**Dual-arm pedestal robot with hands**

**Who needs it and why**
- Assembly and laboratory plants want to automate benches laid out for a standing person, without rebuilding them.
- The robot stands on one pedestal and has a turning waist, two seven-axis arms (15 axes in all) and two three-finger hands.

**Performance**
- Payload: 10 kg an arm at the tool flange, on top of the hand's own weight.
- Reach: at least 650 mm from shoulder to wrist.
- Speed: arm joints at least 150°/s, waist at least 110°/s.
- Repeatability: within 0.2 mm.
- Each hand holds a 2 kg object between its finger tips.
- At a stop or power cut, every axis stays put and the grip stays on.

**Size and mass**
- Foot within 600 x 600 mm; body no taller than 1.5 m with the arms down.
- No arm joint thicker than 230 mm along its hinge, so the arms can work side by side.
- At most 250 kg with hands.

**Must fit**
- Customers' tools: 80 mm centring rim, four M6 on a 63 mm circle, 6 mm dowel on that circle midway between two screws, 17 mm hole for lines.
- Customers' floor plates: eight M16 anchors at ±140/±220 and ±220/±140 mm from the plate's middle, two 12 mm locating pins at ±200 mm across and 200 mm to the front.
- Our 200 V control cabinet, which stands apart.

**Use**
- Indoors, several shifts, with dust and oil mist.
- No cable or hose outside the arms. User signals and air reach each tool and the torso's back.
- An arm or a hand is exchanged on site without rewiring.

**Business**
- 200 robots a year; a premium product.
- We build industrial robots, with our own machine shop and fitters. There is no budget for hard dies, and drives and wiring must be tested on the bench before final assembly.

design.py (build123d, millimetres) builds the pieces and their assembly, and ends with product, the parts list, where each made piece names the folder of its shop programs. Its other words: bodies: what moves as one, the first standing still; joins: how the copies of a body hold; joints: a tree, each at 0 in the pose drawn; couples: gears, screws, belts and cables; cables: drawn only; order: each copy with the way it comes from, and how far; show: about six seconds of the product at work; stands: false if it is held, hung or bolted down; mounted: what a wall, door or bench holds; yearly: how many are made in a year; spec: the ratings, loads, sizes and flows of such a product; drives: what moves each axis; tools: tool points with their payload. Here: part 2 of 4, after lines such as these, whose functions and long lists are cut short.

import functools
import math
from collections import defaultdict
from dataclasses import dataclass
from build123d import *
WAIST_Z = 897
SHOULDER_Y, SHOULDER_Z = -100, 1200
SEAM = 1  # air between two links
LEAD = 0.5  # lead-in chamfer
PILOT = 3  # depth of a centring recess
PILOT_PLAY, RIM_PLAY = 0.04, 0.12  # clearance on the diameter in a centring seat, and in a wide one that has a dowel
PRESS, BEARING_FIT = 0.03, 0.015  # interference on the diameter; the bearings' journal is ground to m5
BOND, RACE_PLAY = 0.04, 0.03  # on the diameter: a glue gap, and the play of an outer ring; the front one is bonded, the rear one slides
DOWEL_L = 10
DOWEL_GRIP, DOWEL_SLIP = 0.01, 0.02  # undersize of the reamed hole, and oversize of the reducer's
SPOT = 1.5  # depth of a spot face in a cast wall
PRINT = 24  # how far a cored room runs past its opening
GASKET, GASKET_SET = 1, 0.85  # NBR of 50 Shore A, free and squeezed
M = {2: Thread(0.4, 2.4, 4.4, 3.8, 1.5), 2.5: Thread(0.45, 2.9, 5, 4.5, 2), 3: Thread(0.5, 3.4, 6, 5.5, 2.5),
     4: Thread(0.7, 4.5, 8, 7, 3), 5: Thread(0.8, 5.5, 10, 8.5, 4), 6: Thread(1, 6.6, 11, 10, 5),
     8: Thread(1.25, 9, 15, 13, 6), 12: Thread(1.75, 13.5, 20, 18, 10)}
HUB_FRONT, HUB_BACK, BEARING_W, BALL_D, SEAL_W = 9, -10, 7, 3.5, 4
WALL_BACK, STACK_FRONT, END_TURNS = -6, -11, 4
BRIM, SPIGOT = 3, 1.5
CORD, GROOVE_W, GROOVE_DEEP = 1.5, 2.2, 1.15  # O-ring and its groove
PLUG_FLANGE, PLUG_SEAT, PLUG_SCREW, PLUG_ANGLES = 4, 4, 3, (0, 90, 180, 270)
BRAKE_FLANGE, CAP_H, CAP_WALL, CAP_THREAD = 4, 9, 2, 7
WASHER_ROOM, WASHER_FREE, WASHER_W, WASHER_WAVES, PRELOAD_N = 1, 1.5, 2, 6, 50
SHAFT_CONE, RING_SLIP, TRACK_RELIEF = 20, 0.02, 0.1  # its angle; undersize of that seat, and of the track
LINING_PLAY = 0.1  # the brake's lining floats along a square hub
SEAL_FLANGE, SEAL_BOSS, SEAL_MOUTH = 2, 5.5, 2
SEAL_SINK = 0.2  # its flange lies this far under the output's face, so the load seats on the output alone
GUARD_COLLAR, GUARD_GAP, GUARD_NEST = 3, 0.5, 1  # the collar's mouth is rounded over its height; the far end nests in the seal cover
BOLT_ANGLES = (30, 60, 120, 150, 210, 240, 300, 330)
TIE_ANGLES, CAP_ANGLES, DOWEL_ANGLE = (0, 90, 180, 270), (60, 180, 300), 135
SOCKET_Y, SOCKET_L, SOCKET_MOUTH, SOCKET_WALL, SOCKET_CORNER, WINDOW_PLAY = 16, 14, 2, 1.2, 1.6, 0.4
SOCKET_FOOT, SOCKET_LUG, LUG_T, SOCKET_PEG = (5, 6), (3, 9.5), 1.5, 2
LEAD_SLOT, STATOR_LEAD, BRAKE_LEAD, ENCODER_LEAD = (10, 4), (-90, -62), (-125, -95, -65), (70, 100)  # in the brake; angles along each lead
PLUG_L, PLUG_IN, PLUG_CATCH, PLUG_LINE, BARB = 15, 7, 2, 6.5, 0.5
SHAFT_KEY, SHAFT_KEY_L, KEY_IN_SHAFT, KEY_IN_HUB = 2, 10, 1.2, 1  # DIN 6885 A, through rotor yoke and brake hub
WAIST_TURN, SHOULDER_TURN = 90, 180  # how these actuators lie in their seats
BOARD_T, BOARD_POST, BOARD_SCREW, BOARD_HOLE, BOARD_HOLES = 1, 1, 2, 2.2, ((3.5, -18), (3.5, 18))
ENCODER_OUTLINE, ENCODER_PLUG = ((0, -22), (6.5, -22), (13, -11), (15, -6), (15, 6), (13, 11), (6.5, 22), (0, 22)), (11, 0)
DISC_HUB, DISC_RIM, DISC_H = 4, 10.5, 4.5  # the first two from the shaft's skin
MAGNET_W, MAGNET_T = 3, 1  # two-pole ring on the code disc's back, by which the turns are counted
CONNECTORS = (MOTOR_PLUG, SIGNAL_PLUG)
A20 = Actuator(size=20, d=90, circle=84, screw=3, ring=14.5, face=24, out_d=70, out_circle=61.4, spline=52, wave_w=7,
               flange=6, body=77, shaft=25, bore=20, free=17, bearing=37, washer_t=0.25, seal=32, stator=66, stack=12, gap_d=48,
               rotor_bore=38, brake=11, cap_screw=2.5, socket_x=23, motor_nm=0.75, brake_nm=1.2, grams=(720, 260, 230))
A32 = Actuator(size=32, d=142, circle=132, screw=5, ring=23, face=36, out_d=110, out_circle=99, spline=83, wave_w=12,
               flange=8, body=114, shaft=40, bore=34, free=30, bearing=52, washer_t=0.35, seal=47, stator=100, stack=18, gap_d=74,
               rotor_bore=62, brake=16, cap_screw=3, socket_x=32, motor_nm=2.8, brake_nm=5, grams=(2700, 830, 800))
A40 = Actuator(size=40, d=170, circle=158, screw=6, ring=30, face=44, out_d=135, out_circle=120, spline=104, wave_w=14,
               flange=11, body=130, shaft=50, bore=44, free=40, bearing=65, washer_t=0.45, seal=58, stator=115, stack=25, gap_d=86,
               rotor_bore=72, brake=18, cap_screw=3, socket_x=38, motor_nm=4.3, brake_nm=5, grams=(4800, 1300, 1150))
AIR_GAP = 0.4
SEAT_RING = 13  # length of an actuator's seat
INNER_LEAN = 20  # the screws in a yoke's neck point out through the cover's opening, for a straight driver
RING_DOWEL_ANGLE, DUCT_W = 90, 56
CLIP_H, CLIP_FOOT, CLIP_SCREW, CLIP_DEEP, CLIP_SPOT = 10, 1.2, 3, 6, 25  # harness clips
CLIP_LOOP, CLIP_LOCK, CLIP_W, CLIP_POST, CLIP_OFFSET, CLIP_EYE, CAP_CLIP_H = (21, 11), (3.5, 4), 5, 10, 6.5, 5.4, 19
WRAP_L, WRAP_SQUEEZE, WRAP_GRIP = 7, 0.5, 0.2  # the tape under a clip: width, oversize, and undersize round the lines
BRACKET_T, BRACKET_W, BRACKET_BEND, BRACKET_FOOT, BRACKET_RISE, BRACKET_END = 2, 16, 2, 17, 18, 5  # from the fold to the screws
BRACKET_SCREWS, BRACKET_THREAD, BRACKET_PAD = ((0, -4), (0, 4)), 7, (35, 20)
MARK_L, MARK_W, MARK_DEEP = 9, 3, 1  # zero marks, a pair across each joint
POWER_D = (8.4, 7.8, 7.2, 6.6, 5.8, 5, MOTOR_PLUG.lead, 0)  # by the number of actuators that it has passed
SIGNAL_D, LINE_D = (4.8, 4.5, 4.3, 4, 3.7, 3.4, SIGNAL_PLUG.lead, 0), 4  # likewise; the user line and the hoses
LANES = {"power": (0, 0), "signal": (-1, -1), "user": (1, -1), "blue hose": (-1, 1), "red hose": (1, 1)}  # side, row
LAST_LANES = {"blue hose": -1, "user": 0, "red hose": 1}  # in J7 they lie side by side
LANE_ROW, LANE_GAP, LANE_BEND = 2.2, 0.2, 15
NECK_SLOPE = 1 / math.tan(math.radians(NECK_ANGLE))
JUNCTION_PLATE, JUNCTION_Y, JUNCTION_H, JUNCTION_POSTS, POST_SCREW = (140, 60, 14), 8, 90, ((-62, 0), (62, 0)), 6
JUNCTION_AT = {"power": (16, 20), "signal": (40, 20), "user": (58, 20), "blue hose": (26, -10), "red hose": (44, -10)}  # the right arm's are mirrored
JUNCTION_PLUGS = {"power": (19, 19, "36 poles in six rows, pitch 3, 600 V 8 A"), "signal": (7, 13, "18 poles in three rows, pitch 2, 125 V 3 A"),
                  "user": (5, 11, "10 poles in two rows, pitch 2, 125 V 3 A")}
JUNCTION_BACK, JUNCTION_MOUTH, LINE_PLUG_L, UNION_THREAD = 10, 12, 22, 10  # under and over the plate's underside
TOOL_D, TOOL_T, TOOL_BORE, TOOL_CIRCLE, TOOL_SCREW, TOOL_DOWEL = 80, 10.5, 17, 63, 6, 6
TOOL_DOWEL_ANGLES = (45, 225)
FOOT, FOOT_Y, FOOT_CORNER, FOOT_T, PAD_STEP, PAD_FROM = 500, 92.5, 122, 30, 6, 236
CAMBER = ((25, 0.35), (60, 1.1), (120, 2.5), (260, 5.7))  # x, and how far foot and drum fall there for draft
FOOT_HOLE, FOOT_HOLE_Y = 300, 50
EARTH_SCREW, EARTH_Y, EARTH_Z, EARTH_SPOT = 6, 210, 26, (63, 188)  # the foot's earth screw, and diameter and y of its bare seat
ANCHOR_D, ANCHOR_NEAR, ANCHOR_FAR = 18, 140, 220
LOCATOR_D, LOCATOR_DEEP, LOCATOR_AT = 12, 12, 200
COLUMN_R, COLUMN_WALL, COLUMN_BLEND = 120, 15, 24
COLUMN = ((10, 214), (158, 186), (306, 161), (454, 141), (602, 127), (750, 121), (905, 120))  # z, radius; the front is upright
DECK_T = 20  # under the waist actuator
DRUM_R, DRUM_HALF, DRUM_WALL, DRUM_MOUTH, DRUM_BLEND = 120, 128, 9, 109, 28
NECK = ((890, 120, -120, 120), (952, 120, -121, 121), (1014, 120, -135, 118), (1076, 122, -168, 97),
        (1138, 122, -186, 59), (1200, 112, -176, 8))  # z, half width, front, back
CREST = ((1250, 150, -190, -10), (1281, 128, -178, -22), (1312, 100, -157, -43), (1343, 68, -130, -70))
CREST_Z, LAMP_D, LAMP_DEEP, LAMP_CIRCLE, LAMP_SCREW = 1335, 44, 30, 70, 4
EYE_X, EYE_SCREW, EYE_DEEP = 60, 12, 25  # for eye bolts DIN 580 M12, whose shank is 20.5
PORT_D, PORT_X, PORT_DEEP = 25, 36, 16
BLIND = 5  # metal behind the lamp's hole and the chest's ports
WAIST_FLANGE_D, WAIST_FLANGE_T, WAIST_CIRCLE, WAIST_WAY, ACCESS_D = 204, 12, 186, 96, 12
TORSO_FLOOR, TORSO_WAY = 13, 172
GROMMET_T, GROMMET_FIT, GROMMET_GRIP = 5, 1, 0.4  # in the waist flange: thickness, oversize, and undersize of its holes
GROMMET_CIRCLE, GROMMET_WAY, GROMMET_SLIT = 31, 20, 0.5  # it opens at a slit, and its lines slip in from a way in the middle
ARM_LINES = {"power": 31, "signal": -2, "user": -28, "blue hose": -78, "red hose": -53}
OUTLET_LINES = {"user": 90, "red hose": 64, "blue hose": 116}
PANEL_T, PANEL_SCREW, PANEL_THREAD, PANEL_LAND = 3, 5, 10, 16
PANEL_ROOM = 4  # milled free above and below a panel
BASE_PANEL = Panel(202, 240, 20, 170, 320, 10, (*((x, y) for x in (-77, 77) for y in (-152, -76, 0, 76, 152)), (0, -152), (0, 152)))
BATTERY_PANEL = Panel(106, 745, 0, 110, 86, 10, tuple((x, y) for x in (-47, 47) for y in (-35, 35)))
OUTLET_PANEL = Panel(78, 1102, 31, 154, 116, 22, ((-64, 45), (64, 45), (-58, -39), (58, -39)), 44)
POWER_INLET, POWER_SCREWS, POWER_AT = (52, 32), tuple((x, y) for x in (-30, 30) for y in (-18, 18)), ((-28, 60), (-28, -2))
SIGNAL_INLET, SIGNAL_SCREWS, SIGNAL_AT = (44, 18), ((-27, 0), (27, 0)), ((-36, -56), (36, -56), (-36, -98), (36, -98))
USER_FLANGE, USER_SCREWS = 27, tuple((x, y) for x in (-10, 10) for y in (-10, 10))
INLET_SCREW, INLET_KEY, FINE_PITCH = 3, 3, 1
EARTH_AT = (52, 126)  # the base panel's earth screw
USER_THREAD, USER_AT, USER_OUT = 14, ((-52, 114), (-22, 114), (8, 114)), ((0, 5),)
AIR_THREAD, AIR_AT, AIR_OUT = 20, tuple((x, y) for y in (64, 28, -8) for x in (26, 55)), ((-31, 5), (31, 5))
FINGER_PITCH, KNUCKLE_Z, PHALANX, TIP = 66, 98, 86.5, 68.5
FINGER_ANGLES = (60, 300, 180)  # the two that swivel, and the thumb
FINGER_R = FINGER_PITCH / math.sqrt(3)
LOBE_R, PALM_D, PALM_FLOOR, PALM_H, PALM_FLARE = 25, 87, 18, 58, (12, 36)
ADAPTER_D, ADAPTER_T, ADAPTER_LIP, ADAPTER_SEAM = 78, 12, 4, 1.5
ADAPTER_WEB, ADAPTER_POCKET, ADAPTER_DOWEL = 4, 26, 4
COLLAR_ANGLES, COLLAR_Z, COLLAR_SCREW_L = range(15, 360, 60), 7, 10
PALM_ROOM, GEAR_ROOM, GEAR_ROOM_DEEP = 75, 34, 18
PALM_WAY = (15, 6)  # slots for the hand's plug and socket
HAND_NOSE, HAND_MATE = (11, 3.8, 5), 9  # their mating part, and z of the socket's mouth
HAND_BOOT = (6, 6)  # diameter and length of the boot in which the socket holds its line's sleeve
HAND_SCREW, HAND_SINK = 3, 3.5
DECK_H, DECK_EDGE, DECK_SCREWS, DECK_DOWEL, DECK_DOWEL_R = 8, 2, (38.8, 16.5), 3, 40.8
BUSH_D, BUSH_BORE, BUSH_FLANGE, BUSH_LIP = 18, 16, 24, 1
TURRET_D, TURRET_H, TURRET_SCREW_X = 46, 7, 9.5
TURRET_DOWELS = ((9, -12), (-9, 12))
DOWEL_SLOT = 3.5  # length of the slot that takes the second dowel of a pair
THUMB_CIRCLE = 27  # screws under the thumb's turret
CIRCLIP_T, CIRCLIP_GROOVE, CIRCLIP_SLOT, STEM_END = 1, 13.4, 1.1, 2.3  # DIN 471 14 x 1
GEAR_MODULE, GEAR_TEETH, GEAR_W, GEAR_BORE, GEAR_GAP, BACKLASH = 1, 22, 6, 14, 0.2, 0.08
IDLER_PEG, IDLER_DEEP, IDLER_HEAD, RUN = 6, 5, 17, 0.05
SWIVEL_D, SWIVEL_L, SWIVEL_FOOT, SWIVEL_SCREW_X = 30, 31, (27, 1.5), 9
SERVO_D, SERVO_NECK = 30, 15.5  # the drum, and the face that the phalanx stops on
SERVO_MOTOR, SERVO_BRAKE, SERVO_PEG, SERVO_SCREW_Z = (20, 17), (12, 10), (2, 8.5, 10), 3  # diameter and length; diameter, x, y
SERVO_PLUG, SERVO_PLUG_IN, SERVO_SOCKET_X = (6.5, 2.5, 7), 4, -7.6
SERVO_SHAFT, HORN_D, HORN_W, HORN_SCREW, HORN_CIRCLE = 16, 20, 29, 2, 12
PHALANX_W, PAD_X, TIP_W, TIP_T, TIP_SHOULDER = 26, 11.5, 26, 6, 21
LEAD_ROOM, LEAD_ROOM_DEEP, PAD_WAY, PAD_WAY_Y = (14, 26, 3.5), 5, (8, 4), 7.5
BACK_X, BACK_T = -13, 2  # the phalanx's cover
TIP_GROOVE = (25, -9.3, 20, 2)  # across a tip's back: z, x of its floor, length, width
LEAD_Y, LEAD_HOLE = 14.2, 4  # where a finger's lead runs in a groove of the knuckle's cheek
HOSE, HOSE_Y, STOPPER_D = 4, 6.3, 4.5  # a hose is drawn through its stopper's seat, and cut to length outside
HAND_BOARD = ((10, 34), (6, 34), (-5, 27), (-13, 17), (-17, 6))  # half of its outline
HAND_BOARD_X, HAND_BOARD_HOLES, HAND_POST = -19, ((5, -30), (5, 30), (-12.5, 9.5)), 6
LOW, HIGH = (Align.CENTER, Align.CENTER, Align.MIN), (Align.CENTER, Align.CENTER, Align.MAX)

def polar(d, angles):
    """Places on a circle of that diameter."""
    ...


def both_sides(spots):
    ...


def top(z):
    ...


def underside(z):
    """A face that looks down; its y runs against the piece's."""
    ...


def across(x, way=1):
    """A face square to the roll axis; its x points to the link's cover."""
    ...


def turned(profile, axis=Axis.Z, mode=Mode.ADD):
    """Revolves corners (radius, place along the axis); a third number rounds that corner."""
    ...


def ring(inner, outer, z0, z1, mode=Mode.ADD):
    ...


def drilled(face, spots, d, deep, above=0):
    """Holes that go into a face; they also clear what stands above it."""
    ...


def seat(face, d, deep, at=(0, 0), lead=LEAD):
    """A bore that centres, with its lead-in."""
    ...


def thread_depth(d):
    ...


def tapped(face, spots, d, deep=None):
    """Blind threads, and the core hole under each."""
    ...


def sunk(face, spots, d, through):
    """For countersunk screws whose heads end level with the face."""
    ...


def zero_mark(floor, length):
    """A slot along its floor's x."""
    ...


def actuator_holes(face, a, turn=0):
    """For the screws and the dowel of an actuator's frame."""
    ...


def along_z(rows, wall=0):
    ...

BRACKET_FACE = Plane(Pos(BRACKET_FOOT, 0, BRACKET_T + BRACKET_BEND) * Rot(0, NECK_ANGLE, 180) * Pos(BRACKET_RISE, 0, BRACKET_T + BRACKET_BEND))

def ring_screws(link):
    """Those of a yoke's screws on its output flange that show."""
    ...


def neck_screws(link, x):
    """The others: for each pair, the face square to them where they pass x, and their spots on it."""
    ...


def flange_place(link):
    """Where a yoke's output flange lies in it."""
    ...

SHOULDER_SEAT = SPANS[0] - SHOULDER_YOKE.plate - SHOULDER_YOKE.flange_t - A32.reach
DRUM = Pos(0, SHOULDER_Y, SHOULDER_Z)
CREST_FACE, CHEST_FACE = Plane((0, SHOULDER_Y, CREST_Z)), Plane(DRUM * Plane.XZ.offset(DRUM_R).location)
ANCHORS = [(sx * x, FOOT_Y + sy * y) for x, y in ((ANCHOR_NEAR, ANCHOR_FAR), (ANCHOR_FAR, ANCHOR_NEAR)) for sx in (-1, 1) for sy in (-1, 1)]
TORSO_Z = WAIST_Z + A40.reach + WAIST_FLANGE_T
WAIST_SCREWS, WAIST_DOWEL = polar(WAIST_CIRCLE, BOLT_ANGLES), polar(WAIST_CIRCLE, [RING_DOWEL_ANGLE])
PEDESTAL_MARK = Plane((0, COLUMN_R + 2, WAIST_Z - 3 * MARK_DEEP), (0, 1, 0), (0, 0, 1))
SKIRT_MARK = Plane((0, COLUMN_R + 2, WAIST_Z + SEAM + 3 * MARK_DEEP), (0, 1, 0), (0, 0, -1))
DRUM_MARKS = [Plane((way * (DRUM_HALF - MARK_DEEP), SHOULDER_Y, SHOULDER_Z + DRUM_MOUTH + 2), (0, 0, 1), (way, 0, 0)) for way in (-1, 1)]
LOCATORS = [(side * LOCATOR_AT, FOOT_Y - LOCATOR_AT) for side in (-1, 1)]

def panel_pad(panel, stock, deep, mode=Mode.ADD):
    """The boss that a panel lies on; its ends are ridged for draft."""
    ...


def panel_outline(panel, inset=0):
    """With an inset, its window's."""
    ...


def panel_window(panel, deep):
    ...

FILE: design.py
def panel_seat(panel):
    with Locations(panel.plane):
        Box(400, panel.h + 2 * PANEL_ROOM, 60, align=LOW, mode=Mode.SUBTRACT)
    tapped(panel.plane, panel.screws, PANEL_SCREW, PANEL_THREAD)


def cambered(low, high):
    points = sorted([(0, high), *((side * x, high - fall) for x, fall in CAMBER for side in (-1, 1))])
    with BuildSketch() as section:
        with BuildLine():
            Spline(*points)
            Polyline(points[-1], (points[-1][0], low), (points[0][0], low), points[0])
        make_face()
    return section.sketch


def column(wall=0):
    return [Face(Wire.make_circle(r - wall, Plane((0, r - COLUMN_R, z), x_dir=(0, 1, 0)))) for z, r in COLUMN]


@functools.cache
def pedestal_skin(stock=0):
    with BuildPart() as over_pads:
        with Locations((0, FOOT_Y)), PolarLocations(PAD_FROM, 4, 45):
            Box(100, 300, 2 * FOOT_T, align=(Align.MIN, Align.CENTER, Align.MIN))
        extrude(Plane.XZ * cambered(-PRINT, FOOT_T - PAD_STEP), FOOT, both=True, mode=Mode.SUBTRACT)
    with BuildPart() as skin:
        with BuildSketch(top(-stock)), Locations((0, FOOT_Y)):
            RectangleRounded(FOOT, FOOT, FOOT_CORNER)
        extrude(amount=2 * FOOT_T)
        extrude(Plane.XZ * cambered(-PRINT, FOOT_T), FOOT, both=True, mode=Mode.INTERSECT)
        loft(column())
        fillet(skin.edges(Select.NEW).filter_by_position(Axis.Z, 0, 2 * FOOT_T), COLUMN_BLEND)
        split(bisect_by=top(WAIST_Z + stock), keep=Keep.BOTTOM)
        add(over_pads.part, mode=Mode.SUBTRACT)
        panel_pad(BASE_PANEL, stock, 30)
        panel_pad(BATTERY_PANEL, stock, 16)
    return skin.part


@functools.cache
def pedestal_room():
    with BuildPart() as room:
        loft(column(COLUMN_WALL))
        split(bisect_by=top(FOOT_T - 3))
        split(bisect_by=top(WAIST_Z - DECK_T), keep=Keep.BOTTOM)
        fillet([e for f in room.faces().filter_by(GeomType.PLANE) for e in f.edges()], COLUMN_WALL / 3)
        for panel in (BASE_PANEL, BATTERY_PANEL):
            panel_pad(panel, 30, 16, Mode.SUBTRACT)
            with Locations(panel.plane.offset(-13)):
                Box(400, panel.h + 30, 60, align=LOW, mode=Mode.SUBTRACT)
            panel_window(panel, 30)
        with Locations((0, FOOT_HOLE_Y, -PRINT)):
            Cylinder(FOOT_HOLE / 2, 3 * PRINT, align=LOW)
        with Locations((0, 0, WAIST_Z)):
            Cylinder(A40.body / 2 - 3, 2 * PRINT)
    return room.part


def make_pedestal():
    with BuildPart() as pedestal:
        add(pedestal_skin())
        add(pedestal_room(), mode=Mode.SUBTRACT)
        drilled(top(FOOT_T), ANCHORS, ANCHOR_D, FOOT_T)
        drilled(top(0), LOCATORS, LOCATOR_D, 0, above=LOCATOR_DEEP)  # from below
        seat(top(WAIST_Z), A40.body, DECK_T + 1)
        actuator_holes(top(WAIST_Z), A40, WAIST_TURN)
        drilled(top(EARTH_Z), [(0, EARTH_SPOT[1])], EARTH_SPOT[0], 0, above=4)
        drilled(top(EARTH_Z), [(0, EARTH_Y)], EARTH_SCREW, EARTH_Z)
        zero_mark(PEDESTAL_MARK, MARK_L)
        panel_seat(BASE_PANEL)
        panel_seat(BATTERY_PANEL)
    return pedestal.part


@functools.cache
def torso_skin(stock=0):
    with BuildPart() as drum:
        revolve(cambered(0, DRUM_R), Axis.X)
    with BuildPart() as skin:
        add(DRUM * Rot(20, 0, 0) * drum.part)
        for rows in (NECK, CREST):
            loft(along_z(rows))
            fillet(skin.edges(Select.NEW), DRUM_BLEND)
        panel_pad(OUTLET_PANEL, stock, 40)
        with Locations((0, 0, WAIST_Z + SEAM - stock)):
            Box(2 * (DRUM_HALF + stock), 600, CREST_Z - WAIST_Z - SEAM + 2 * stock, align=LOW, mode=Mode.INTERSECT)
    return skin.part


@functools.cache
def torso_room():
    inner, web, bore = SHOULDER_SEAT - SEAT_RING + 1, SHOULDER_SEAT - DRUM_WALL + 1, A32.body / 2 - 2
    with BuildPart() as drum:
        side = [(DRUM_R - DRUM_WALL - 1, web, 6), (A32.d / 2 + 12, web), (A32.d / 2 + 2, inner), (bore, inner), (bore, SHOULDER_SEAT + SPOT),
                (DRUM_MOUTH - 1, SHOULDER_SEAT + SPOT, 6), (DRUM_MOUTH + 1, DRUM_HALF + PRINT), (0, DRUM_HALF + PRINT)]
        turned([*side, *((r, -x, *rest) for r, x, *rest in reversed(side))], Axis.X)
        with BuildSketch(top(CREST_Z - SHOULDER_Z - LAMP_DEEP - BLIND)) as under_crest:
            SlotCenterToCenter(2 * EYE_X, 2 * EYE_SCREW)
            Circle(LAMP_D / 2 + BLIND + 1)
        with BuildSketch(Plane.XZ.offset(DRUM_R - PORT_DEEP - BLIND)) as behind_ports, Locations((-PORT_X, 0), (PORT_X, 0)):
            Circle(PORT_D / 2 + BLIND)
        for boss in (under_crest, behind_ports):
            extrude(boss.sketch, PRINT, mode=Mode.SUBTRACT)
    with BuildPart() as room:
        loft(along_z(NECK, DRUM_WALL + 1))
        split(bisect_by=top(TORSO_Z + TORSO_FLOOR))
        for way in (-1, 1):
            with Locations(DRUM * across(way * (inner - 1), way).location):
                Cylinder(DRUM_R - 2, 100, align=LOW, mode=Mode.SUBTRACT)
        with Locations(OUTLET_PANEL.plane.offset(-15)):
            Box(400, OUTLET_PANEL.h + 24, 60, align=LOW, mode=Mode.SUBTRACT)
        add(DRUM * drum.part)
        panel_window(OUTLET_PANEL, 45)
        skirt = COLUMN_R - DRUM_WALL
        turned([(0, WAIST_Z - PRINT), (skirt, WAIST_Z - PRINT), (skirt, TORSO_Z - PILOT, 4), (TORSO_WAY / 2, TORSO_Z - PILOT),
                (TORSO_WAY / 2, TORSO_Z + 30), (0, TORSO_Z + 30)])
    return room.part


def make_torso():
    with BuildPart() as torso:
        add(torso_skin())
        add(torso_room(), mode=Mode.SUBTRACT)
        seat(underside(TORSO_Z - PILOT), WAIST_FLANGE_D, PILOT)
        drilled(top(TORSO_Z), WAIST_SCREWS, A40.screw, 0, above=TORSO_FLOOR)
        drilled(top(TORSO_Z), WAIST_DOWEL, A40.screw, 0, above=DOWEL_L / 2 + 1)
        for floor in (SKIRT_MARK, *DRUM_MARKS):
            zero_mark(floor, MARK_L)
        for way in (-1, 1):
            face = Plane(DRUM * across(way * SHOULDER_SEAT, way).location)
            drilled(face, [(0, 0)], A32.d + 4, 0, above=4)
            seat(face, A32.body, SEAT_RING)
            actuator_holes(face, A32, SHOULDER_TURN)
        drilled(CREST_FACE, [(0, 0)], LAMP_D, LAMP_DEEP)
        tapped(CREST_FACE, [(-EYE_X, 0), (EYE_X, 0)], EYE_SCREW, EYE_DEEP)
        tapped(CREST_FACE, polar(LAMP_CIRCLE, TIE_ANGLES), LAMP_SCREW)
        drilled(CHEST_FACE, [(-PORT_X, 0), (PORT_X, 0)], PORT_D, PORT_DEEP, above=1)
        panel_seat(OUTLET_PANEL)
    return torso.part


# ================================================================ panels
def spread(places, spots):
    return [(x + u, y + v) for x, y in places for u, v in spots]


PANEL_THREADS = [*spread(POWER_AT, POWER_SCREWS), *spread(SIGNAL_AT, SIGNAL_SCREWS), *spread(USER_AT, USER_SCREWS)]


def panel_blank(panel):
    with BuildSketch() as blank:
        add(panel_outline(panel))
        with Locations(*panel.screws):
            Circle(M[PANEL_SCREW].clear / 2, mode=Mode.SUBTRACT)
    return blank.sketch


def make_connector_panel():
    with BuildPart() as panel:
        with BuildSketch():
            add(panel_blank(BASE_PANEL))
            for (w, h), places in ((POWER_INLET, POWER_AT), (SIGNAL_INLET, SIGNAL_AT)):
                with Locations(*places):
                    RectangleRounded(w + 0.6, h + 0.6, 2, mode=Mode.SUBTRACT)
        extrude(amount=PANEL_T)
        drilled(top(PANEL_T), PANEL_THREADS, INLET_SCREW, PANEL_T)
        drilled(top(PANEL_T), [EARTH_AT], EARTH_SCREW, PANEL_T)
        drilled(top(PANEL_T), USER_AT, USER_THREAD + LEAD, PANEL_T)
        drilled(top(PANEL_T), AIR_AT, AIR_THREAD, PANEL_T)
    return panel.part


def make_outlet_panel():
    with BuildPart() as panel:
        extrude(panel_blank(OUTLET_PANEL), PANEL_T)
        drilled(top(PANEL_T), USER_OUT, USER_THREAD, PANEL_T)
        drilled(top(PANEL_T), AIR_OUT, AIR_THREAD, PANEL_T)
    return panel.part


def make_battery_panel():
    with BuildPart() as panel:
        extrude(panel_blank(BATTERY_PANEL), PANEL_T)
        drilled(top(PANEL_T), SIGNAL_SCREWS, INLET_SCREW, PANEL_T)  # for the battery holder
    return panel.part


def make_panel_gasket(panel):
    with BuildPart() as gasket:
        with BuildSketch():
            add(panel_blank(panel))
            add(panel_outline(panel, PANEL_LAND), mode=Mode.SUBTRACT)
        extrude(amount=GASKET)
    return gasket.part


def junction_spots(line):
    x, y = JUNCTION_AT[line]
    return [(x, y), (-x, y)]


UNION_SPOTS = junction_spots("blue hose") + junction_spots("red hose")


def junction_outline(line, grow=0):
    with BuildSketch() as outline:
        RectangleRounded(*(size + 2 * SOCKET_WALL + grow for size in JUNCTION_PLUGS[line][:2]), 1)
    return outline.sketch


def make_junction_plate():
    with BuildPart() as plate:
        with BuildSketch(), Locations((0, JUNCTION_Y)):
            RectangleRounded(*JUNCTION_PLATE)
        extrude(amount=PANEL_T)
        for line in JUNCTION_PLUGS:
            for spot in junction_spots(line):
                extrude(Pos(*spot) * junction_outline(line, 0.2), PANEL_T, mode=Mode.SUBTRACT)
        drilled(top(PANEL_T), JUNCTION_POSTS, M[POST_SCREW].clear, PANEL_T)
        drilled(top(PANEL_T), UNION_SPOTS, UNION_THREAD, PANEL_T)
    return plate.part


def line_d(line, n=0):
    """Its diameter once it has passed n of an arm's actuators."""
    return {"power": POWER_D[n], "signal": SIGNAL_D[n]}.get(line, LINE_D)


def lane(line, n):
    """Its place in the harness's section there."""
    if not POWER_D[n]:
        return LAST_LANES.get(line, 0) * (LINE_D + LANE_GAP), 0
    (side, row), apart = LANES[line], (POWER_D[n] + max(SIGNAL_D[n], LINE_D)) / 2 + LANE_GAP
    return side * math.sqrt(apart ** 2 - LANE_ROW ** 2), row * LANE_ROW


def in_grommet(angle, way=1):
    x, y = polar(GROMMET_CIRCLE, [angle])[0]
    return way * x, y


def make_waist_grommet():
    """Grips every line where it enters the torso: it carries their weight, and they twist below it."""
    with BuildPart() as grommet:
        with BuildSketch():
            Circle((WAIST_WAY + GROMMET_FIT) / 2)
            Circle(GROMMET_WAY / 2, mode=Mode.SUBTRACT)
            Rectangle(GROMMET_SLIT, WAIST_WAY, align=(Align.CENTER, Align.MIN), mode=Mode.SUBTRACT)
            for lines, way in ((ARM_LINES, 1), (ARM_LINES, -1), (OUTLET_LINES, 1)):
                for line, angle in lines.items():
                    spot = Vector(in_grommet(angle, way))
                    SlotCenterPoint(spot / 2, spot, line_d(line) / 2, mode=Mode.SUBTRACT)
                    with Locations(spot):
                        Circle((line_d(line) - GROMMET_GRIP) / 2, mode=Mode.SUBTRACT)
        extrude(amount=GROMMET_T)
    return grommet.part


# ================================================================ actuators: made pieces
def frame_profile(a):
    """Outside from the spigot to the rear end, then inside back to the front."""
    hub, bearing, seal, stator = a.bearing / 2 + 2.5, (a.bearing + RACE_PLAY) / 2, a.seal / 2, a.stator / 2
    front, rear = HUB_FRONT - BEARING_W, HUB_BACK + BEARING_W + WASHER_ROOM
    return [(hub, HUB_FRONT), (hub, SPIGOT), (a.spigot_d / 2 - LEAD, SPIGOT), (a.spigot_d / 2, SPIGOT - LEAD), (a.spigot_d / 2, 0),
            (a.d / 2, 0), (a.d / 2, -a.flange), (a.pilot_d / 2, -a.flange), (a.pilot_d / 2, a.frame_back + LEAD),
            (a.body / 2 - LEAD, a.frame_back), (stator + LEAD, a.frame_back), (stator, a.frame_back + LEAD), (stator, STACK_FRONT),
            (stator - 1, STACK_FRONT), (stator - 1, WALL_BACK), (hub, WALL_BACK), (hub, HUB_BACK), (bearing + LEAD, HUB_BACK),
            (bearing, HUB_BACK + LEAD), (bearing, rear), (seal, rear), (seal, front - LEAD), (seal + LEAD, front), (bearing, front),
            (bearing, HUB_FRONT - LEAD), (bearing + LEAD, HUB_FRONT)]


def make_frame(a):
    with BuildPart() as frame:
        turned(frame_profile(a))
        ring(a.groove_d - GROOVE_W, a.groove_d + GROOVE_W, -GROOVE_DEEP, 0, Mode.SUBTRACT)
        drilled(top(0), polar(a.circle, BOLT_ANGLES), M[a.screw].clear, a.flange)
        drilled(top(0), polar(a.circle, (*TIE_ANGLES, DOWEL_ANGLE)), a.screw, a.flange)
        tapped(underside(a.frame_back), polar(a.cap_circle, CAP_ANGLES), a.cap_screw)
    return frame.part


def journal_profile(a):
    """The rear bearing's seat, the seal's track and the front bearing's seat."""
    rear, track, front = ((a.shaft + over) / 2 for over in (-RING_SLIP, -TRACK_RELIEF, BEARING_FIT))
    z0, z1 = HUB_BACK + BEARING_W, HUB_FRONT - BEARING_W
    return [(rear, HUB_BACK), (rear, z0), (track, z0 + LEAD), (track, z1 - LEAD), (front, z1), (front, HUB_FRONT)]


def shaft_profile(a):
    """From the encoder's end to the front seal's."""
    r, collar, flange = a.hub_seat / 2, a.shaft / 2 + 1.5, a.plug_circle / 2 + 3.5
    tail, back, front = (a.tail - BOND) / 2, a.brake_back - DISC_H - 1, a.seal_floor - 1
    return [(tail - LEAD, back), (tail, back + LEAD), (tail, a.cone_z(tail)), *journal_profile(a), (collar, HUB_FRONT),
            (collar, a.wave_back - PLUG_FLANGE), (flange, a.wave_back - PLUG_FLANGE), (flange, a.wave_back), (r, a.wave_back),
            (r, front - 2 * LEAD), (r - LEAD, front)]


def key_floor(a):
    """The floor of a shaft's keyway; its x runs along the shaft."""
    return Plane(((a.tail - BOND) / 2 - KEY_IN_SHAFT, 0, a.stack_back - 3), x_dir=(0, 0, 1), z_dir=(1, 0, 0))


def hub_keyway(a):
    Box(a.tail / 2 + KEY_IN_HUB, SHAFT_KEY + BOND, -a.back, align=(Align.MIN, Align.CENTER, Align.MAX), mode=Mode.SUBTRACT)


def make_shaft(a):
    outside = shaft_profile(a)
    with BuildPart() as shaft:
        turned([*outside, (a.bore / 2, outside[-1][1]), (a.bore / 2, outside[0][1])])
        drilled(top(a.wave_back), polar(a.plug_circle, PLUG_ANGLES), PLUG_SCREW, PLUG_FLANGE)
        with BuildSketch(key_floor(a)):
            SlotOverall(SHAFT_KEY_L + 0.2, SHAFT_KEY)
        extrude(amount=SHAFT_KEY, mode=Mode.SUBTRACT)
    return shaft.part


def rotor_yoke_profile(a):
    """From the rear end to the nose that pushes the rear bearing home."""
    r, nose = (a.rotor_bore - BOND) / 2, a.shaft / 2 + 1.5
    return [(r - LEAD, a.stack_back - 3), (r, a.stack_back - 3 + LEAD), (r, STACK_FRONT - 1), (r + 1.5, STACK_FRONT - 1),
            (r + 1.5, STACK_FRONT), (nose, STACK_FRONT), (nose, HUB_BACK)]


def rotor_yoke_cone(a):
    return [journal_profile(a)[0], (a.tail / 2, a.cone_z(a.tail / 2))]


def make_rotor_yoke(a):
    outside = rotor_yoke_profile(a)
    with BuildPart() as yoke:
        turned([*outside, *rotor_yoke_cone(a), (a.tail / 2, outside[0][1])])
        hub_keyway(a)
    return yoke.part


def socket_spot(a, c):
    return Vector(a.socket_x, -c.side * SOCKET_Y)


def socket_outline(c, play=0):
    with BuildSketch() as outline, Locations((SOCKET_MOUTH - SOCKET_L / 2, 0)):
        RectangleRounded(SOCKET_L + play, c.w + 2 * SOCKET_WALL + play, SOCKET_CORNER + play / 2)
    return outline.sketch


def cap_window(a, c):
    return underside(a.back) * Pos(socket_spot(a, c)) * socket_outline(c, WINDOW_PLAY)


def cap_threads(a):
    """On the rear cap's outside: the harness clip's, and the earth screw's."""
    return polar(2 * a.rim_r, (0, 90))


def make_rear_cap(a):
    hole, rim = a.bore / 2 + 0.5, a.brake_back + SPIGOT
    with BuildPart() as cap:
        turned([(hole, a.back), (a.body / 2 - 1.5, a.back), (a.body / 2 - 0.5, a.back + 1), (a.body / 2 - 0.5, rim), (a.stator / 2 + LEAD, rim),
                (a.stator / 2, rim - LEAD), (a.stator / 2, a.back + CAP_WALL), (hole, a.back + CAP_WALL)])
        drilled(underside(a.back), polar(a.cap_circle, CAP_ANGLES), M[a.cap_screw].clear, CAP_H + SPIGOT)
        tapped(underside(a.back), cap_threads(a), a.cap_screw, CAP_THREAD)
        for c in CONNECTORS:
            extrude(cap_window(a, c), -CAP_WALL, mode=Mode.SUBTRACT)
    return cap.part


def guard_profile(a):
    """From the end in the seal cover to the collar on the rear cap."""
    r, pilot, collar, end = a.bore / 2 - GUARD_GAP, (a.bore + 1 - BOND) / 2, a.bore / 2 + 3, a.seal_floor + GUARD_NEST / 2
    return [(r, end), (r, a.back + CAP_WALL), (pilot - LEAD, a.back + CAP_WALL), (pilot, a.back + CAP_WALL - LEAD), (pilot, a.back),
            (collar, a.back), (collar, a.back - GUARD_COLLAR)]


def make_guard_tube(a):
    """Stands still with the rear cap, whose room it shuts."""
    outside = guard_profile(a)
    with BuildPart() as guard:
        turned([*outside, (a.free / 2, outside[-1][1], GUARD_COLLAR), (a.free / 2, outside[0][1], LEAD)])
    return guard.part


def seal_cover_profile(a):
    """Outside from the boss down, then inside up to the mouth."""
    boss, flange, low, nest = a.boss_d / 2, a.spline / 2 + 1 - PILOT_PLAY, a.face - SEAL_FLANGE, (a.bore - GUARD_GAP) / 2
    high = a.face - SEAL_SINK
    return [(boss - LEAD, a.face + SEAL_BOSS), (boss, a.face + SEAL_BOSS - LEAD), (boss, high), (flange, high), (flange, low),
            (a.seal / 2 + LEAD, low), (a.seal / 2, low + LEAD), (a.seal / 2, a.seal_floor), (nest, a.seal_floor),
            (nest, a.seal_floor + GUARD_NEST), (a.free / 2, a.seal_floor + GUARD_NEST), (a.free / 2, a.face + SEAL_BOSS, SEAL_MOUTH)]


def make_seal_cover(a):
    with BuildPart() as cover:
        turned(seal_cover_profile(a))
    return cover.part

def flange_holes(a, thick):
    drilled(top(thick), polar(a.out_circle, BOLT_ANGLES), M[a.screw].clear, thick)
    drilled(top(thick), polar(a.out_circle, BOLT_ANGLES), M[a.screw].bore, a.screw + 0.5)
    drilled(top(thick), polar(a.out_circle, [DOWEL_ANGLE]), a.dowel_hole, thick)


def flange_profile(a, d, thick, bore):
    """A disc that is centred on a reducer's output: outside from its face down, then inside up, past the seal cover's boss."""
    r, pilot, boss = d / 2, (a.out_d + RIM_PLAY) / 2, a.boss_d / 2 + 0.5
    way = [(boss, 0), (boss, SEAL_BOSS + 0.5), (bore / 2, SEAL_BOSS + 0.5)] if bore / 2 < boss else [(bore / 2, 0)]
    return [(r - LEAD, thick), (r, thick - LEAD), (r, -PILOT), (pilot + LEAD, -PILOT), (pilot, LEAD - PILOT), (pilot, 0),
            *way, (bore / 2, thick - 1), (bore / 2 + 1, thick)]


def neck_threads(link):
    """In an output flange; each starts on a spot face that is square to its screw."""
    start = M[link.bolt].clear / 2 * math.tan(math.radians(INNER_LEAN)) + 0.1
    return [(Plane(flange_place(link).inverse() * face.location).offset(-start), spots) for face, spots in neck_screws(link, link.plate)]


def make_output_flange(link):
    a = link.roll
    with BuildPart() as flange:
        turned(flange_profile(a, link.flange_d - RIM_PLAY, link.flange_t, a.boss_d + 1))
        flange_holes(a, link.flange_t)
        drilled(top(link.flange_t), ring_screws(link), link.bolt, link.flange_t + PILOT)
        drilled(top(link.flange_t), polar(link.circle, [RING_DOWEL_ANGLE]), a.dowel_hole, link.flange_t + PILOT)
        for face, spots in neck_threads(link):
            drilled(face, spots, M[link.bolt].clear, 0, above=3)
            drilled(face, spots, link.bolt, link.flange_t + 1)
    return flange.part


def make_waist_flange():
    with BuildPart() as flange:
        turned(flange_profile(A40, WAIST_FLANGE_D - RIM_PLAY, WAIST_FLANGE_T, WAIST_WAY))
        flange_holes(A40, WAIST_FLANGE_T)
        drilled(top(WAIST_FLANGE_T), WAIST_SCREWS, M[A40.screw].clear, WAIST_FLANGE_T + PILOT)
        drilled(top(WAIST_FLANGE_T), WAIST_DOWEL, A40.dowel_hole, WAIST_FLANGE_T + PILOT)
        drilled(top(WAIST_FLANGE_T), polar(A40.circle, BOLT_ANGLES), ACCESS_D, WAIST_FLANGE_T + PILOT)
        drilled(top(WAIST_FLANGE_T), JUNCTION_POSTS, POST_SCREW, WAIST_FLANGE_T)
    return flange.part


TOOL_MARK = Plane((0, TOOL_D / 2, 2), z_dir=(0, 1, 0))


def make_tool_flange():
    with BuildPart() as flange:
        turned(flange_profile(A20, TOOL_D - PILOT_PLAY, TOOL_T, TOOL_BORE))
        flange_holes(A20, TOOL_T)
        drilled(top(TOOL_T), polar(TOOL_CIRCLE, TIE_ANGLES), TOOL_SCREW, TOOL_T)
        drilled(top(TOOL_T), polar(TOOL_CIRCLE, TOOL_DOWEL_ANGLES), TOOL_DOWEL, TOOL_T)
        drilled(TOOL_MARK, [(0, 0)], MARK_W, 2 * MARK_DEEP)
    return flange.part


def make_encoder_board():
    with BuildPart() as board:
        with BuildSketch():
            Polygon(*ENCODER_OUTLINE, align=None)
            with Locations(*BOARD_HOLES):
                Circle(BOARD_HOLE / 2, mode=Mode.SUBTRACT)
        extrude(amount=BOARD_T)
    return board.part


# ================================================================ actuators: bought pieces
def make_flexspline(a):
    r = a.spline / 2 - 0.2
    with BuildPart() as hat:
        turned([((a.spigot_d + PILOT_PLAY) / 2, 0), (a.d / 2, 0), (a.d / 2, BRIM), (r, BRIM), (r, a.wave_front), (r - 0.7, a.wave_front),
                (r - 0.7, BRIM - 0.7), ((a.spigot_d + PILOT_PLAY) / 2, BRIM - 0.7)])
        drilled(top(BRIM), polar(a.circle, BOLT_ANGLES + TIE_ANGLES), M[a.screw].clear, BRIM)
    return hat.part


def make_roller_ring(a):
    """Outer ring of the crossed roller bearing, with the rollers as a ridge."""
    r, z, roller = a.out_d / 2 + 0.1, (a.ring + BRIM) / 2, a.screw / 2 + 0.5
    with BuildPart() as outer:
        turned([(r, BRIM), (a.d / 2, BRIM), (a.d / 2, a.ring), (r, a.ring), (r, z + roller), (r - roller, z), (r, z - roller)])
        drilled(top(a.ring), polar(a.circle, BOLT_ANGLES + TIE_ANGLES), M[a.screw].clear, a.ring)
    return outer.part


def make_circular_spline(a):
    r, z, roller, inner = a.out_d / 2, (a.ring + BRIM) / 2, a.screw / 2 + 0.45, a.spline / 2
    with BuildPart() as output:
        turned([(inner, BRIM + 1), (r, BRIM + 1), (r, z - roller), (r - roller, z), (r, z + roller), (r, a.face - LEAD), (r - LEAD, a.face),
                (inner + 1, a.face), (inner + 1, a.face - SEAL_FLANGE), (inner, a.face - SEAL_FLANGE)])
        drilled(top(a.face), polar(a.out_circle, BOLT_ANGLES), a.screw, thread_depth(a.screw))
        seat(top(a.face), a.screw + DOWEL_SLIP, DOWEL_L / 2 + 1, *polar(a.out_circle, [DOWEL_ANGLE]))
    return output.part


def make_wave_generator(a):
    r, w = a.spline / 2 - 1, a.spline / 8
    with BuildPart() as plug:
        ring(a.shaft, 2 * r, a.wave_back, a.wave_front)
        for z in (a.wave_back, a.wave_front - 1):
            ring(2 * r - 1.3 * w, 2 * r - 0.4 * w, z, z + 1, Mode.SUBTRACT)
        drilled(top(a.wave_back + PLUG_SEAT), polar(a.plug_circle, PLUG_ANGLES), M[PLUG_SCREW].clear, PLUG_SEAT)
        drilled(top(a.wave_back + PLUG_SEAT), polar(a.plug_circle, PLUG_ANGLES), M[PLUG_SCREW].bore, 0, above=a.wave_w)
    return plug.part


def make_stator(a):
    bore, r, front, back = a.gap_d / 2, (a.stator - BOND) / 2, STACK_FRONT, a.stack_back
    with BuildPart() as stator:
        turned([(bore, front), (bore + 0.5, front), (bore + 0.5, front + END_TURNS, 2), (r - 2, front + END_TURNS, 2), (r - 2, front), (r, front),
                (r, back), (r - 2, back), (r - 2, back - END_TURNS, 2), (bore + 0.5, back - END_TURNS, 2), (bore + 0.5, back), (bore, back)])
    return stator.part


def make_rotor(a):
    with BuildPart() as rotor:
        ring(a.rotor_bore, a.gap_d - 2 * AIR_GAP, a.stack_back, STACK_FRONT - 1)
    return rotor.part


def board_place(a):
    return Rot(0, 0, 120) * Pos(a.board_r, 0, 0) * underside(a.brake_back - BOARD_POST).location


def socket_screws(a):
    return [tuple(socket_spot(a, c) + c.lug)[:2] for c in CONNECTORS]


def make_brake(a):
    """Field core with coil and springs, armature and end plate."""
    r, hub, lining, front = (a.stator - PILOT_PLAY) / 2, a.tail / 2 + 4.5, a.lead_r - 3, a.brake_front
    start, toward = (Vector(spot) for spot in polar(2 * a.lead_r, STATOR_LEAD))
    with BuildPart() as brake:
        turned([(hub, front), (r - 1, front), (r - 1, front - 5.5), (r, front - 6), (r, a.frame_back), (a.body / 2 - 0.5, a.frame_back),
                (a.body / 2 - 0.5, a.brake_back + SPIGOT), (r, a.brake_back + SPIGOT), (r, a.brake_back), (hub - 4, a.brake_back),
                (hub - 4, front - 8.5), (hub, front - 8.5), (hub, front - 3.7), (lining, front - 3.7), (lining, front - 1.5), (hub, front - 1.5)])
        with Locations(board_place(a)), Locations(*BOARD_HOLES):
            Cylinder(2.2, BOARD_POST, align=HIGH)
        drilled(Plane(board_place(a)), BOARD_HOLES, BOARD_SCREW, 5)
        drilled(underside(a.brake_back), polar(a.cap_circle, CAP_ANGLES), M[a.cap_screw].clear, BRAKE_FLANGE)
        for c in CONNECTORS:
            drilled(underside(a.brake_back), [socket_spot(a, c)], SOCKET_PEG, SOCKET_PEG + LEAD)
        drilled(underside(a.brake_back), socket_screws(a), BOARD_SCREW, 5)
        with BuildSketch(top(front)):  # the stator's lead passes with its contacts crimped on
            SlotCenterPoint(start + (toward - start).normalized() * (LEAD_SLOT[0] - LEAD_SLOT[1]) / 2, start, LEAD_SLOT[1])
        extrude(amount=-a.brake, mode=Mode.SUBTRACT)
    return brake.part


def brake_square(a, play=0):
    with BuildSketch() as square:
        Circle(a.tail / 2 + 3.5 + play)
        Rectangle(a.tail + 3 + play, a.tail + 3 + play, rotation=45, mode=Mode.INTERSECT)
    return square.sketch


def make_brake_hub(a):
    with BuildPart() as hub:
        extrude(top(a.brake_front - 8) * brake_square(a), a.stack_back - a.brake_front + 5)
        drilled(top(0), [(0, 0)], a.tail, -a.back)
        hub_keyway(a)
    return hub.part


def make_brake_lining(a):
    with BuildPart() as lining:
        with BuildSketch(top(a.brake_front - 3.6)):
            Circle(a.lead_r - 3.5)
            add(brake_square(a, LINING_PLAY), mode=Mode.SUBTRACT)
        extrude(amount=2)
    return lining.part


def make_encoder_disc(a):
    r, z = a.tail / 2, a.brake_back - 0.5
    with BuildPart() as disc:
        turned([(r, z), (r + DISC_HUB, z), (r + DISC_HUB, z - DISC_H + 0.8), (r + DISC_RIM, z - DISC_H + 0.8),
                (r + DISC_RIM, z - DISC_H), (r, z - DISC_H)])
        ring(2 * (r + DISC_RIM - MAGNET_W), 2 * (r + DISC_RIM), z - DISC_H - MAGNET_T, z - DISC_H)
        drilled(set_screw_face(a), [(0, 0)], 2, 3.5, above=2)
    return disc.part


def set_screw_face(a):
    return Plane(((BOND - a.tail) / 2 - 3, 0, a.brake_back - 2.5), z_dir=(-1, 0, 0))


def ball_track(a, d, mode):
    """The balls, as a ridge on the outer ring."""
    with Locations((0, 0, BEARING_W / 2)):
        Torus((a.shaft + a.bearing) / 4, d / 2, mode=mode)


def make_inner_ring(a):
    with BuildPart() as inner:
        ring(a.shaft, a.shaft + 0.32 * (a.bearing - a.shaft), 0, BEARING_W)
        ball_track(a, BALL_D + 0.1, Mode.SUBTRACT)
    return inner.part


def make_outer_ring(a):
    with BuildPart() as outer:
        ring(a.shaft + 0.32 * (a.bearing - a.shaft) + 0.1, a.bearing, 0, BEARING_W)
        ball_track(a, BALL_D, Mode.ADD)
        for z in (0, BEARING_W - 0.3):
            ring(a.shaft, a.bearing - 0.32 * (a.bearing - a.shaft), z, z + 0.3, Mode.SUBTRACT)
    return outer.part


def make_wave_washer(a):
    """At its free height."""
    angles, rise = range(0, 360, 10), (WASHER_FREE - a.washer_t) / 2
    heights = [rise * math.cos(math.radians(WASHER_WAVES * angle)) - a.washer_t / 2 for angle in angles]
    rims = [Edge.make_spline([Vector(*spot, z) for spot, z in zip(polar(d, angles), heights)], periodic=True, parameters=list(range(len(angles) + 1)))
            for d in (a.bearing - 0.5, a.bearing - 0.5 - 2 * WASHER_W)]
    with BuildPart() as washer:
        add(Solid.extrude(Face.make_surface_from_curves(*rims), (0, 0, a.washer_t)))
    return washer.part


def make_oil_seal(a):
    r, outer = a.shaft / 2, a.seal / 2 + 0.05
    with BuildPart() as seal:
        turned([(r + 0.6, 0), (outer, 0), (outer, SEAL_W), (outer - 1, SEAL_W), (outer - 1, 1), (r + 1.4, 1), (r + 1.2, SEAL_W - 0.4),
                (r + 0.4, SEAL_W - 0.4), (r - 0.2, SEAL_W - 1.2)])
    return seal.part


def make_o_ring(a):
    with BuildPart() as o_ring:
        Torus(a.groove_d / 2, CORD / 2)
    return o_ring.part


def barbs(face, across_d, width, mode=Mode.ADD):
    """Two ramps that stand out along the face's x, and catch on that face."""
    with BuildSketch(face.location * Plane.XZ.location) as ramps:
        Polygon(*((side * x, z) for side, way in ((1, 1), (-1, -1)) for x, z in ((across_d / 2 + BARB, 0), (across_d / 2, 1.4))[::way]), align=None)
    extrude(ramps.sketch, width / 2, both=True, mode=mode)


def keyed(face, w, h):
    """A plug's section, with one corner off."""
    with BuildSketch(face) as section:
        Polygon((-w / 2, -h / 2), (w / 2, -h / 2), (w / 2, h / 4), (w / 2 - h / 4, h / 2), (-w / 2, h / 2), align=None)
    return section.sketch


PLUG_MOUTH = Plane((SOCKET_MOUTH, 0, PLUG_LINE), (0, 1, 0), (1, 0, 0))


def plug_room(mouth, w, h):
    """What a latching plug goes into, with the windows for its barbs."""
    extrude(keyed(mouth, w, h), -PLUG_IN, mode=Mode.SUBTRACT)
    with Locations(mouth.offset(-PLUG_CATCH)):
        Box(2 * w, 2.4, 2, align=HIGH, mode=Mode.SUBTRACT)


def make_socket(c):
    """Its foot is pegged and screwed to the brake, and takes the leads; its head fills the rear cap's window, and its mouth looks along +x."""
    with BuildPart() as socket:
        extrude(top(-CAP_WALL) * socket_outline(c), CAP_WALL + PLUG_LINE + c.h / 2 + 1)
        with Locations((SOCKET_MOUTH, 0, -CAP_H)):
            Box(*SOCKET_FOOT, CAP_H, align=(Align.MAX, Align.CENTER, Align.MIN))
        with BuildSketch(top(-CAP_H)):
            SlotCenterPoint(Vector(c.lug) / 2, c.lug, M[BOARD_SCREW].bore)
        extrude(amount=LUG_T)
        with Locations((0, 0, -CAP_H)):
            Cylinder((SOCKET_PEG - PILOT_PLAY) / 2, SOCKET_PEG, align=HIGH)
        drilled(top(LUG_T - CAP_H), [c.lug], BOARD_HOLE, LUG_T)
        plug_room(PLUG_MOUTH, c.w, c.h)
    return socket.part


def make_plug(w, h, length=PLUG_L):
    """z = 0 is its socket's mouth."""
    with BuildPart() as plug:
        extrude(keyed(top(-PLUG_IN), w, h), length)
        barbs(underside(-PLUG_CATCH), w, 2)
    return plug.part


def make_harness_clip(high):
    """A saddle with a ratchet strap, which is drawn tight round the harness's wrap."""
    near = CLIP_W / 2 - CLIP_OFFSET
    with BuildPart() as clip:
        with BuildSketch():
            Circle(CLIP_EYE / 2)
            Rectangle(-near, CLIP_EYE, align=(Align.MAX, Align.CENTER))
            Circle(M[CLIP_SCREW].clear / 2, mode=Mode.SUBTRACT)
        extrude(amount=CLIP_FOOT)
        with Locations((-CLIP_OFFSET, 0)):
            Box(CLIP_W, CLIP_POST, high - CLIP_LOOP[1] / 2 - 0.5, align=LOW)
        with BuildSketch(Plane.YZ.offset(near)), Locations((0, high)):
            SlotOverall(*(size + 2 * CLIP_FOOT for size in CLIP_LOOP))
            with Locations((CLIP_LOOP[0] / 2, 0)):
                Rectangle(*CLIP_LOCK, align=(Align.MIN, Align.CENTER))
            SlotOverall(*CLIP_LOOP, mode=Mode.SUBTRACT)
        extrude(amount=-CLIP_W)
    return clip.part


def make_harness_wrap(n):
    """Rubber tape round the lines that have passed n actuators, wound on until it fills a clip."""
    spots = {line: lane(line, n) for line in LANES}
    with BuildPart() as wrap:
        with BuildSketch():
            SlotOverall(*(size + WRAP_SQUEEZE for size in CLIP_LOOP))
            Rectangle(*(2 * v for v in spots["red hose"]), mode=Mode.SUBTRACT)
            for line, spot in spots.items():
                with Locations(spot):
                    Circle((line_d(line, n) - WRAP_GRIP) / 2, mode=Mode.SUBTRACT)
        extrude(amount=WRAP_L / 2, both=True)
    return wrap.part


def make_harness_bracket():
    """Carries a clip in a yoke's neck: a foot on z = 0, and a tongue that is folded back along the harness's climb."""
    tip = BRACKET_FACE.from_local_coords((BRACKET_END, 0, -BRACKET_T / 2))
    fold = (tip.X + (tip.Z - BRACKET_T / 2) * NECK_SLOPE, BRACKET_T / 2)
    with BuildPart() as bracket:
        with BuildLine(Plane.XZ) as middle:
            FilletPolyline((-BRACKET_END, BRACKET_T / 2), fold, (tip.X, tip.Z), radius=BRACKET_BEND + BRACKET_T / 2)
        with BuildSketch(Plane.YZ.offset(-BRACKET_END)):
            Rectangle(BRACKET_W, BRACKET_T, align=(Align.CENTER, Align.MIN))
        sweep(path=middle.line)
        drilled(top(BRACKET_T), BRACKET_SCREWS, M[CLIP_SCREW].clear, BRACKET_T)
        drilled(BRACKET_FACE, [(0, 0)], CLIP_SCREW, BRACKET_T)
    return bracket.part


def make_earth_terminal(tag):
    with BuildPart() as terminal:
        with BuildSketch():
            Circle(tag.d / 2)
            Rectangle(tag.length - 4, tag.lead + 1, align=(Align.MIN, Align.CENTER))
            Circle(tag.hole / 2, mode=Mode.SUBTRACT)
        extrude(amount=tag.t)
        with BuildSketch(Plane.YZ.offset(tag.length)), Locations((0, tag.lift)):
            Circle(tag.t + tag.lead / 2)
            Circle(tag.lead / 2, mode=Mode.SUBTRACT)
        extrude(amount=-5)
    return terminal.part


def make_parallel_key():
    with BuildPart() as key:
        with BuildSketch():
            SlotOverall(SHAFT_KEY_L, SHAFT_KEY)
        extrude(amount=SHAFT_KEY)
    return key.part


# ================================================================ hands
FINGERS = polar(2 * FINGER_R, FINGER_ANGLES)
GEAR_D = GEAR_MODULE * GEAR_TEETH
IDLER, PINION = (FINGER_R / 2, GEAR_D / 2), (FINGER_R / 2, -GEAR_D / 2)
DECK_SPOTS = [tuple(Vector(spot).rotate(Axis.Z, a))[:2] for a in (0, 120, 240) for spot in both_sides([DECK_SCREWS])]
DECK_DOWELS = polar(2 * DECK_DOWEL_R, (0, 120))
SWIVEL_SPOTS = [(PINION[0] + side * SWIVEL_SCREW_X, PINION[1]) for side in (-1, 1)]
POST_SPOTS = spread([(HAND_BOARD_X, 0)], HAND_BOARD_HOLES)
HAND_OUTLINE = (*HAND_BOARD, *((x, -y) for x, y in reversed(HAND_BOARD)))
COLLAR_FACES = [Plane((x, y, COLLAR_Z), (0, 0, 1), (x, y, 0)) for x, y in polar(PALM_D - 0.4, COLLAR_ANGLES)]
BACK_FACE = Plane((BACK_X + BACK_T, 0, PHALANX / 2), (0, 0, 1), (-1, 0, 0))
PAD_FACE = Plane((PAD_X, PAD_WAY_Y, PHALANX / 2), (0, 0, 1), (1, 0, 0))
GROOVE_FACE = Plane((TIP_GROOVE[1], 0, TIP_GROOVE[0]), (0, 1, 0), (-1, 0, 0))
SERVO_PLACES = (Pos(), Pos(0, 0, PHALANX) * Rot(180, 0, 0))  # in the phalanx; a servo's z runs along its tail
SERVO_SIDES = [Plane((0, side * PHALANX_W / 2, SERVO_NECK + SERVO_SCREW_Z), (1, 0, 0), (0, side, 0)) for side in (-1, 1)]
SERVO_SOCKET = Plane((SERVO_SOCKET_X, 0, SERVO_NECK + SERVO_MOTOR[1] - SERVO_PLUG_IN), (0, 1, 0))
TURRET_SPOTS = [(-TURRET_SCREW_X, 0), (TURRET_SCREW_X, 0)]
KNUCKLE_DOWELS = [(x, -y) for x, y in TURRET_DOWELS]  # seen from below
THUMB_SPOTS, HORN_SPOTS, LEAD_SPOT = polar(THUMB_CIRCLE, (45, 225)), polar(HORN_CIRCLE, range(45, 360, 90)), (0, LEAD_Y)


def lobes():
    with BuildSketch() as outline:
        RegularPolygon(FINGER_R + 2 * LOBE_R, 3, rotation=60)
        fillet(outline.vertices(), LOBE_R)
    return outline.sketch


def palm_profile():
    r, wide = PALM_D / 2, FINGER_R + LOBE_R + 1
    return [(r - LEAD, ADAPTER_SEAM + LEAD), (r, ADAPTER_SEAM + 2 * LEAD), (r, PALM_FLARE[0], 12), (wide, PALM_FLARE[1], 20), (wide, PALM_H)]


def adapter_profile():
    """Outside from the top down, then the recess for the tool flange."""
    r, spigot, recess = PALM_D / 2, (ADAPTER_D - RIM_PLAY) / 2, (TOOL_D - PILOT_PLAY + RIM_PLAY) / 2
    return [(spigot - LEAD, ADAPTER_T), (spigot, ADAPTER_T - LEAD), (spigot, ADAPTER_SEAM), (r, ADAPTER_SEAM), (r, 1 - ADAPTER_LIP),
            (r - 1, -ADAPTER_LIP), (recess + LEAD, -ADAPTER_LIP), (recess, LEAD - ADAPTER_LIP), (recess, 0)]


def plug_slot(high):
    with BuildSketch() as slot:
        SlotOverall(*PALM_WAY)
    extrude(slot.sketch, high, mode=Mode.SUBTRACT)


def make_hand_adapter():
    face = top(ADAPTER_T)
    with BuildPart() as adapter:
        turned([*adapter_profile(), (0, 0), (0, ADAPTER_T)])
        drilled(face, polar(TOOL_CIRCLE, TIE_ANGLES), M[TOOL_SCREW].clear, ADAPTER_T)
        drilled(face, polar(TOOL_CIRCLE, TIE_ANGLES), M[TOOL_SCREW].bore, ADAPTER_T - ADAPTER_WEB)
        for spot, d in zip(polar(TOOL_CIRCLE, TOOL_DOWEL_ANGLES), (TOOL_DOWEL, ADAPTER_DOWEL)):
            drilled(face, [spot], d, ADAPTER_T)
        drilled(face, [(0, 0)], ADAPTER_POCKET, ADAPTER_T - ADAPTER_WEB)
        drilled(face, both_sides([(0, HOSE_Y)]), STOPPER_D, ADAPTER_T)
        plug_slot(ADAPTER_WEB)
        for side in COLLAR_FACES:
            tapped(side, [(0, 0)], HAND_SCREW, COLLAR_SCREW_L + 1)
    return adapter.part


def dowel_slot(face, spots):
    """The floor of the slot for the second of two dowels; its x points to the first."""
    first, second = (face.offset(-DOWEL_L / 2 - 1).from_local_coords(spot) for spot in spots)
    return Plane(second, first - second, face.z_dir)


def dowel_pair(face, spots):
    """A hole that locates, and a slot that only clocks."""
    drilled(face, spots[:1], DECK_DOWEL, DOWEL_L / 2 + 1)
    with BuildSketch(dowel_slot(face, spots)) as slot:
        SlotOverall(DOWEL_SLOT, DECK_DOWEL)
    extrude(slot.sketch, DOWEL_L / 2 + 1, mode=Mode.SUBTRACT)


def make_palm():
    outside, floor = palm_profile(), top(PALM_FLOOR)
    low = outside[0][1]
    with BuildPart() as palm:
        turned([(0, low), *outside, (0, PALM_H)])
        extrude(lobes(), PALM_H, both=True, mode=Mode.INTERSECT)
        seat(underside(low), ADAPTER_D, ADAPTER_T - low)
        for side in COLLAR_FACES:
            sunk(side, [(0, 0)], HAND_SCREW, (PALM_D - ADAPTER_D) / 2)
        drilled(top(PALM_H), [(0, 0)], PALM_ROOM, PALM_H - PALM_FLOOR)
        drilled(top(PALM_H), FINGERS, GEAR_ROOM, GEAR_ROOM_DEEP)
        tapped(top(PALM_H), DECK_SPOTS, HAND_SCREW)
        dowel_pair(top(PALM_H), DECK_DOWELS)
        drilled(floor, polar(TOOL_CIRCLE, TOOL_DOWEL_ANGLES[1:]), ADAPTER_DOWEL, PALM_FLOOR)
        plug_slot(PALM_FLOOR)
        drilled(floor, POST_SPOTS, BOARD_SCREW, PALM_FLOOR)
        drilled(floor, SWIVEL_SPOTS, M[HAND_SCREW].clear, PALM_FLOOR)
        drilled(top(ADAPTER_T + HAND_SINK), SWIVEL_SPOTS, M[HAND_SCREW].bore, HAND_SINK)
    return palm.part


def snap_in_body(wall, length):
    """A connector that snaps into a slot, with its flange under z = 0."""
    for grow, high in ((1.4, -1), (-0.2, length)):
        with BuildSketch() as section:
            SlotOverall(*(size + grow for size in PALM_WAY))
        extrude(section.sketch, high)
    barbs(Plane((0, 0, wall + 0.1), (0, 1, 0)), PALM_WAY[1] - 0.2, 4)


def make_arm_socket():
    """Ends the arm's cable; it passes the tool flange's bore, and its potted boot keeps pull and twist off the crimps."""
    with BuildPart() as socket:
        snap_in_body(ADAPTER_WEB, HAND_MATE)
        Cylinder(HAND_BOOT[0] / 2, HAND_BOOT[1], align=HIGH)
        extrude(keyed(underside(HAND_MATE), *HAND_NOSE[:2]), HAND_NOSE[2] + 0.5, mode=Mode.SUBTRACT)
    return socket.part


def make_hand_plug():
    with BuildPart() as plug:
        snap_in_body(PALM_FLOOR - ADAPTER_T, PALM_FLOOR - HAND_MATE - 0.5)
        extrude(keyed(top(0), *HAND_NOSE[:2]), PALM_FLOOR - HAND_MATE + HAND_NOSE[2])
    return plug.part


def make_deck():
    with BuildPart() as deck:
        extrude(lobes(), DECK_H)
        fillet(deck.edges().group_by(Axis.Z)[-1], DECK_EDGE)
        for spot in FINGERS:
            seat(top(DECK_H), BUSH_D, DECK_H, spot, BUSH_LIP)
        drilled(top(DECK_H), DECK_SPOTS + spread(FINGERS[2:], THUMB_SPOTS), M[HAND_SCREW].clear, DECK_H)
        drilled(top(DECK_H), DECK_SPOTS, M[HAND_SCREW].bore, HAND_SINK)
        drilled(top(0), DECK_DOWELS, DECK_DOWEL, 0, above=DOWEL_L / 2 + 0.5)
        drilled(top(0), [IDLER], IDLER_PEG, 0, above=IDLER_DEEP + 0.5)
    return deck.part


def turret_profile(swivels):
    """From the stem's end to the top of the disc; z = 0 is the deck's top."""
    r, high = TURRET_D / 2, BUSH_LIP + TURRET_H
    if not swivels:
        peg = (BUSH_D - PILOT_PLAY) / 2
        return [(peg - LEAD, -DECK_H), (peg, LEAD - DECK_H), (peg, 0), (r, 0), (r, high - 1), (r - 1, high)]
    peg, journal, step = (GEAR_BORE - PILOT_PLAY) / 2, (BUSH_BORE - RUN) / 2, -DECK_H - GEAR_GAP
    end = step - GEAR_W - STEM_END
    return [(peg - LEAD, end), (peg, end + LEAD), (peg, step), (journal - LEAD, step), (journal, step + LEAD),
            (journal, BUSH_LIP), (r, BUSH_LIP), (r, high - 1), (r - 1, high)]
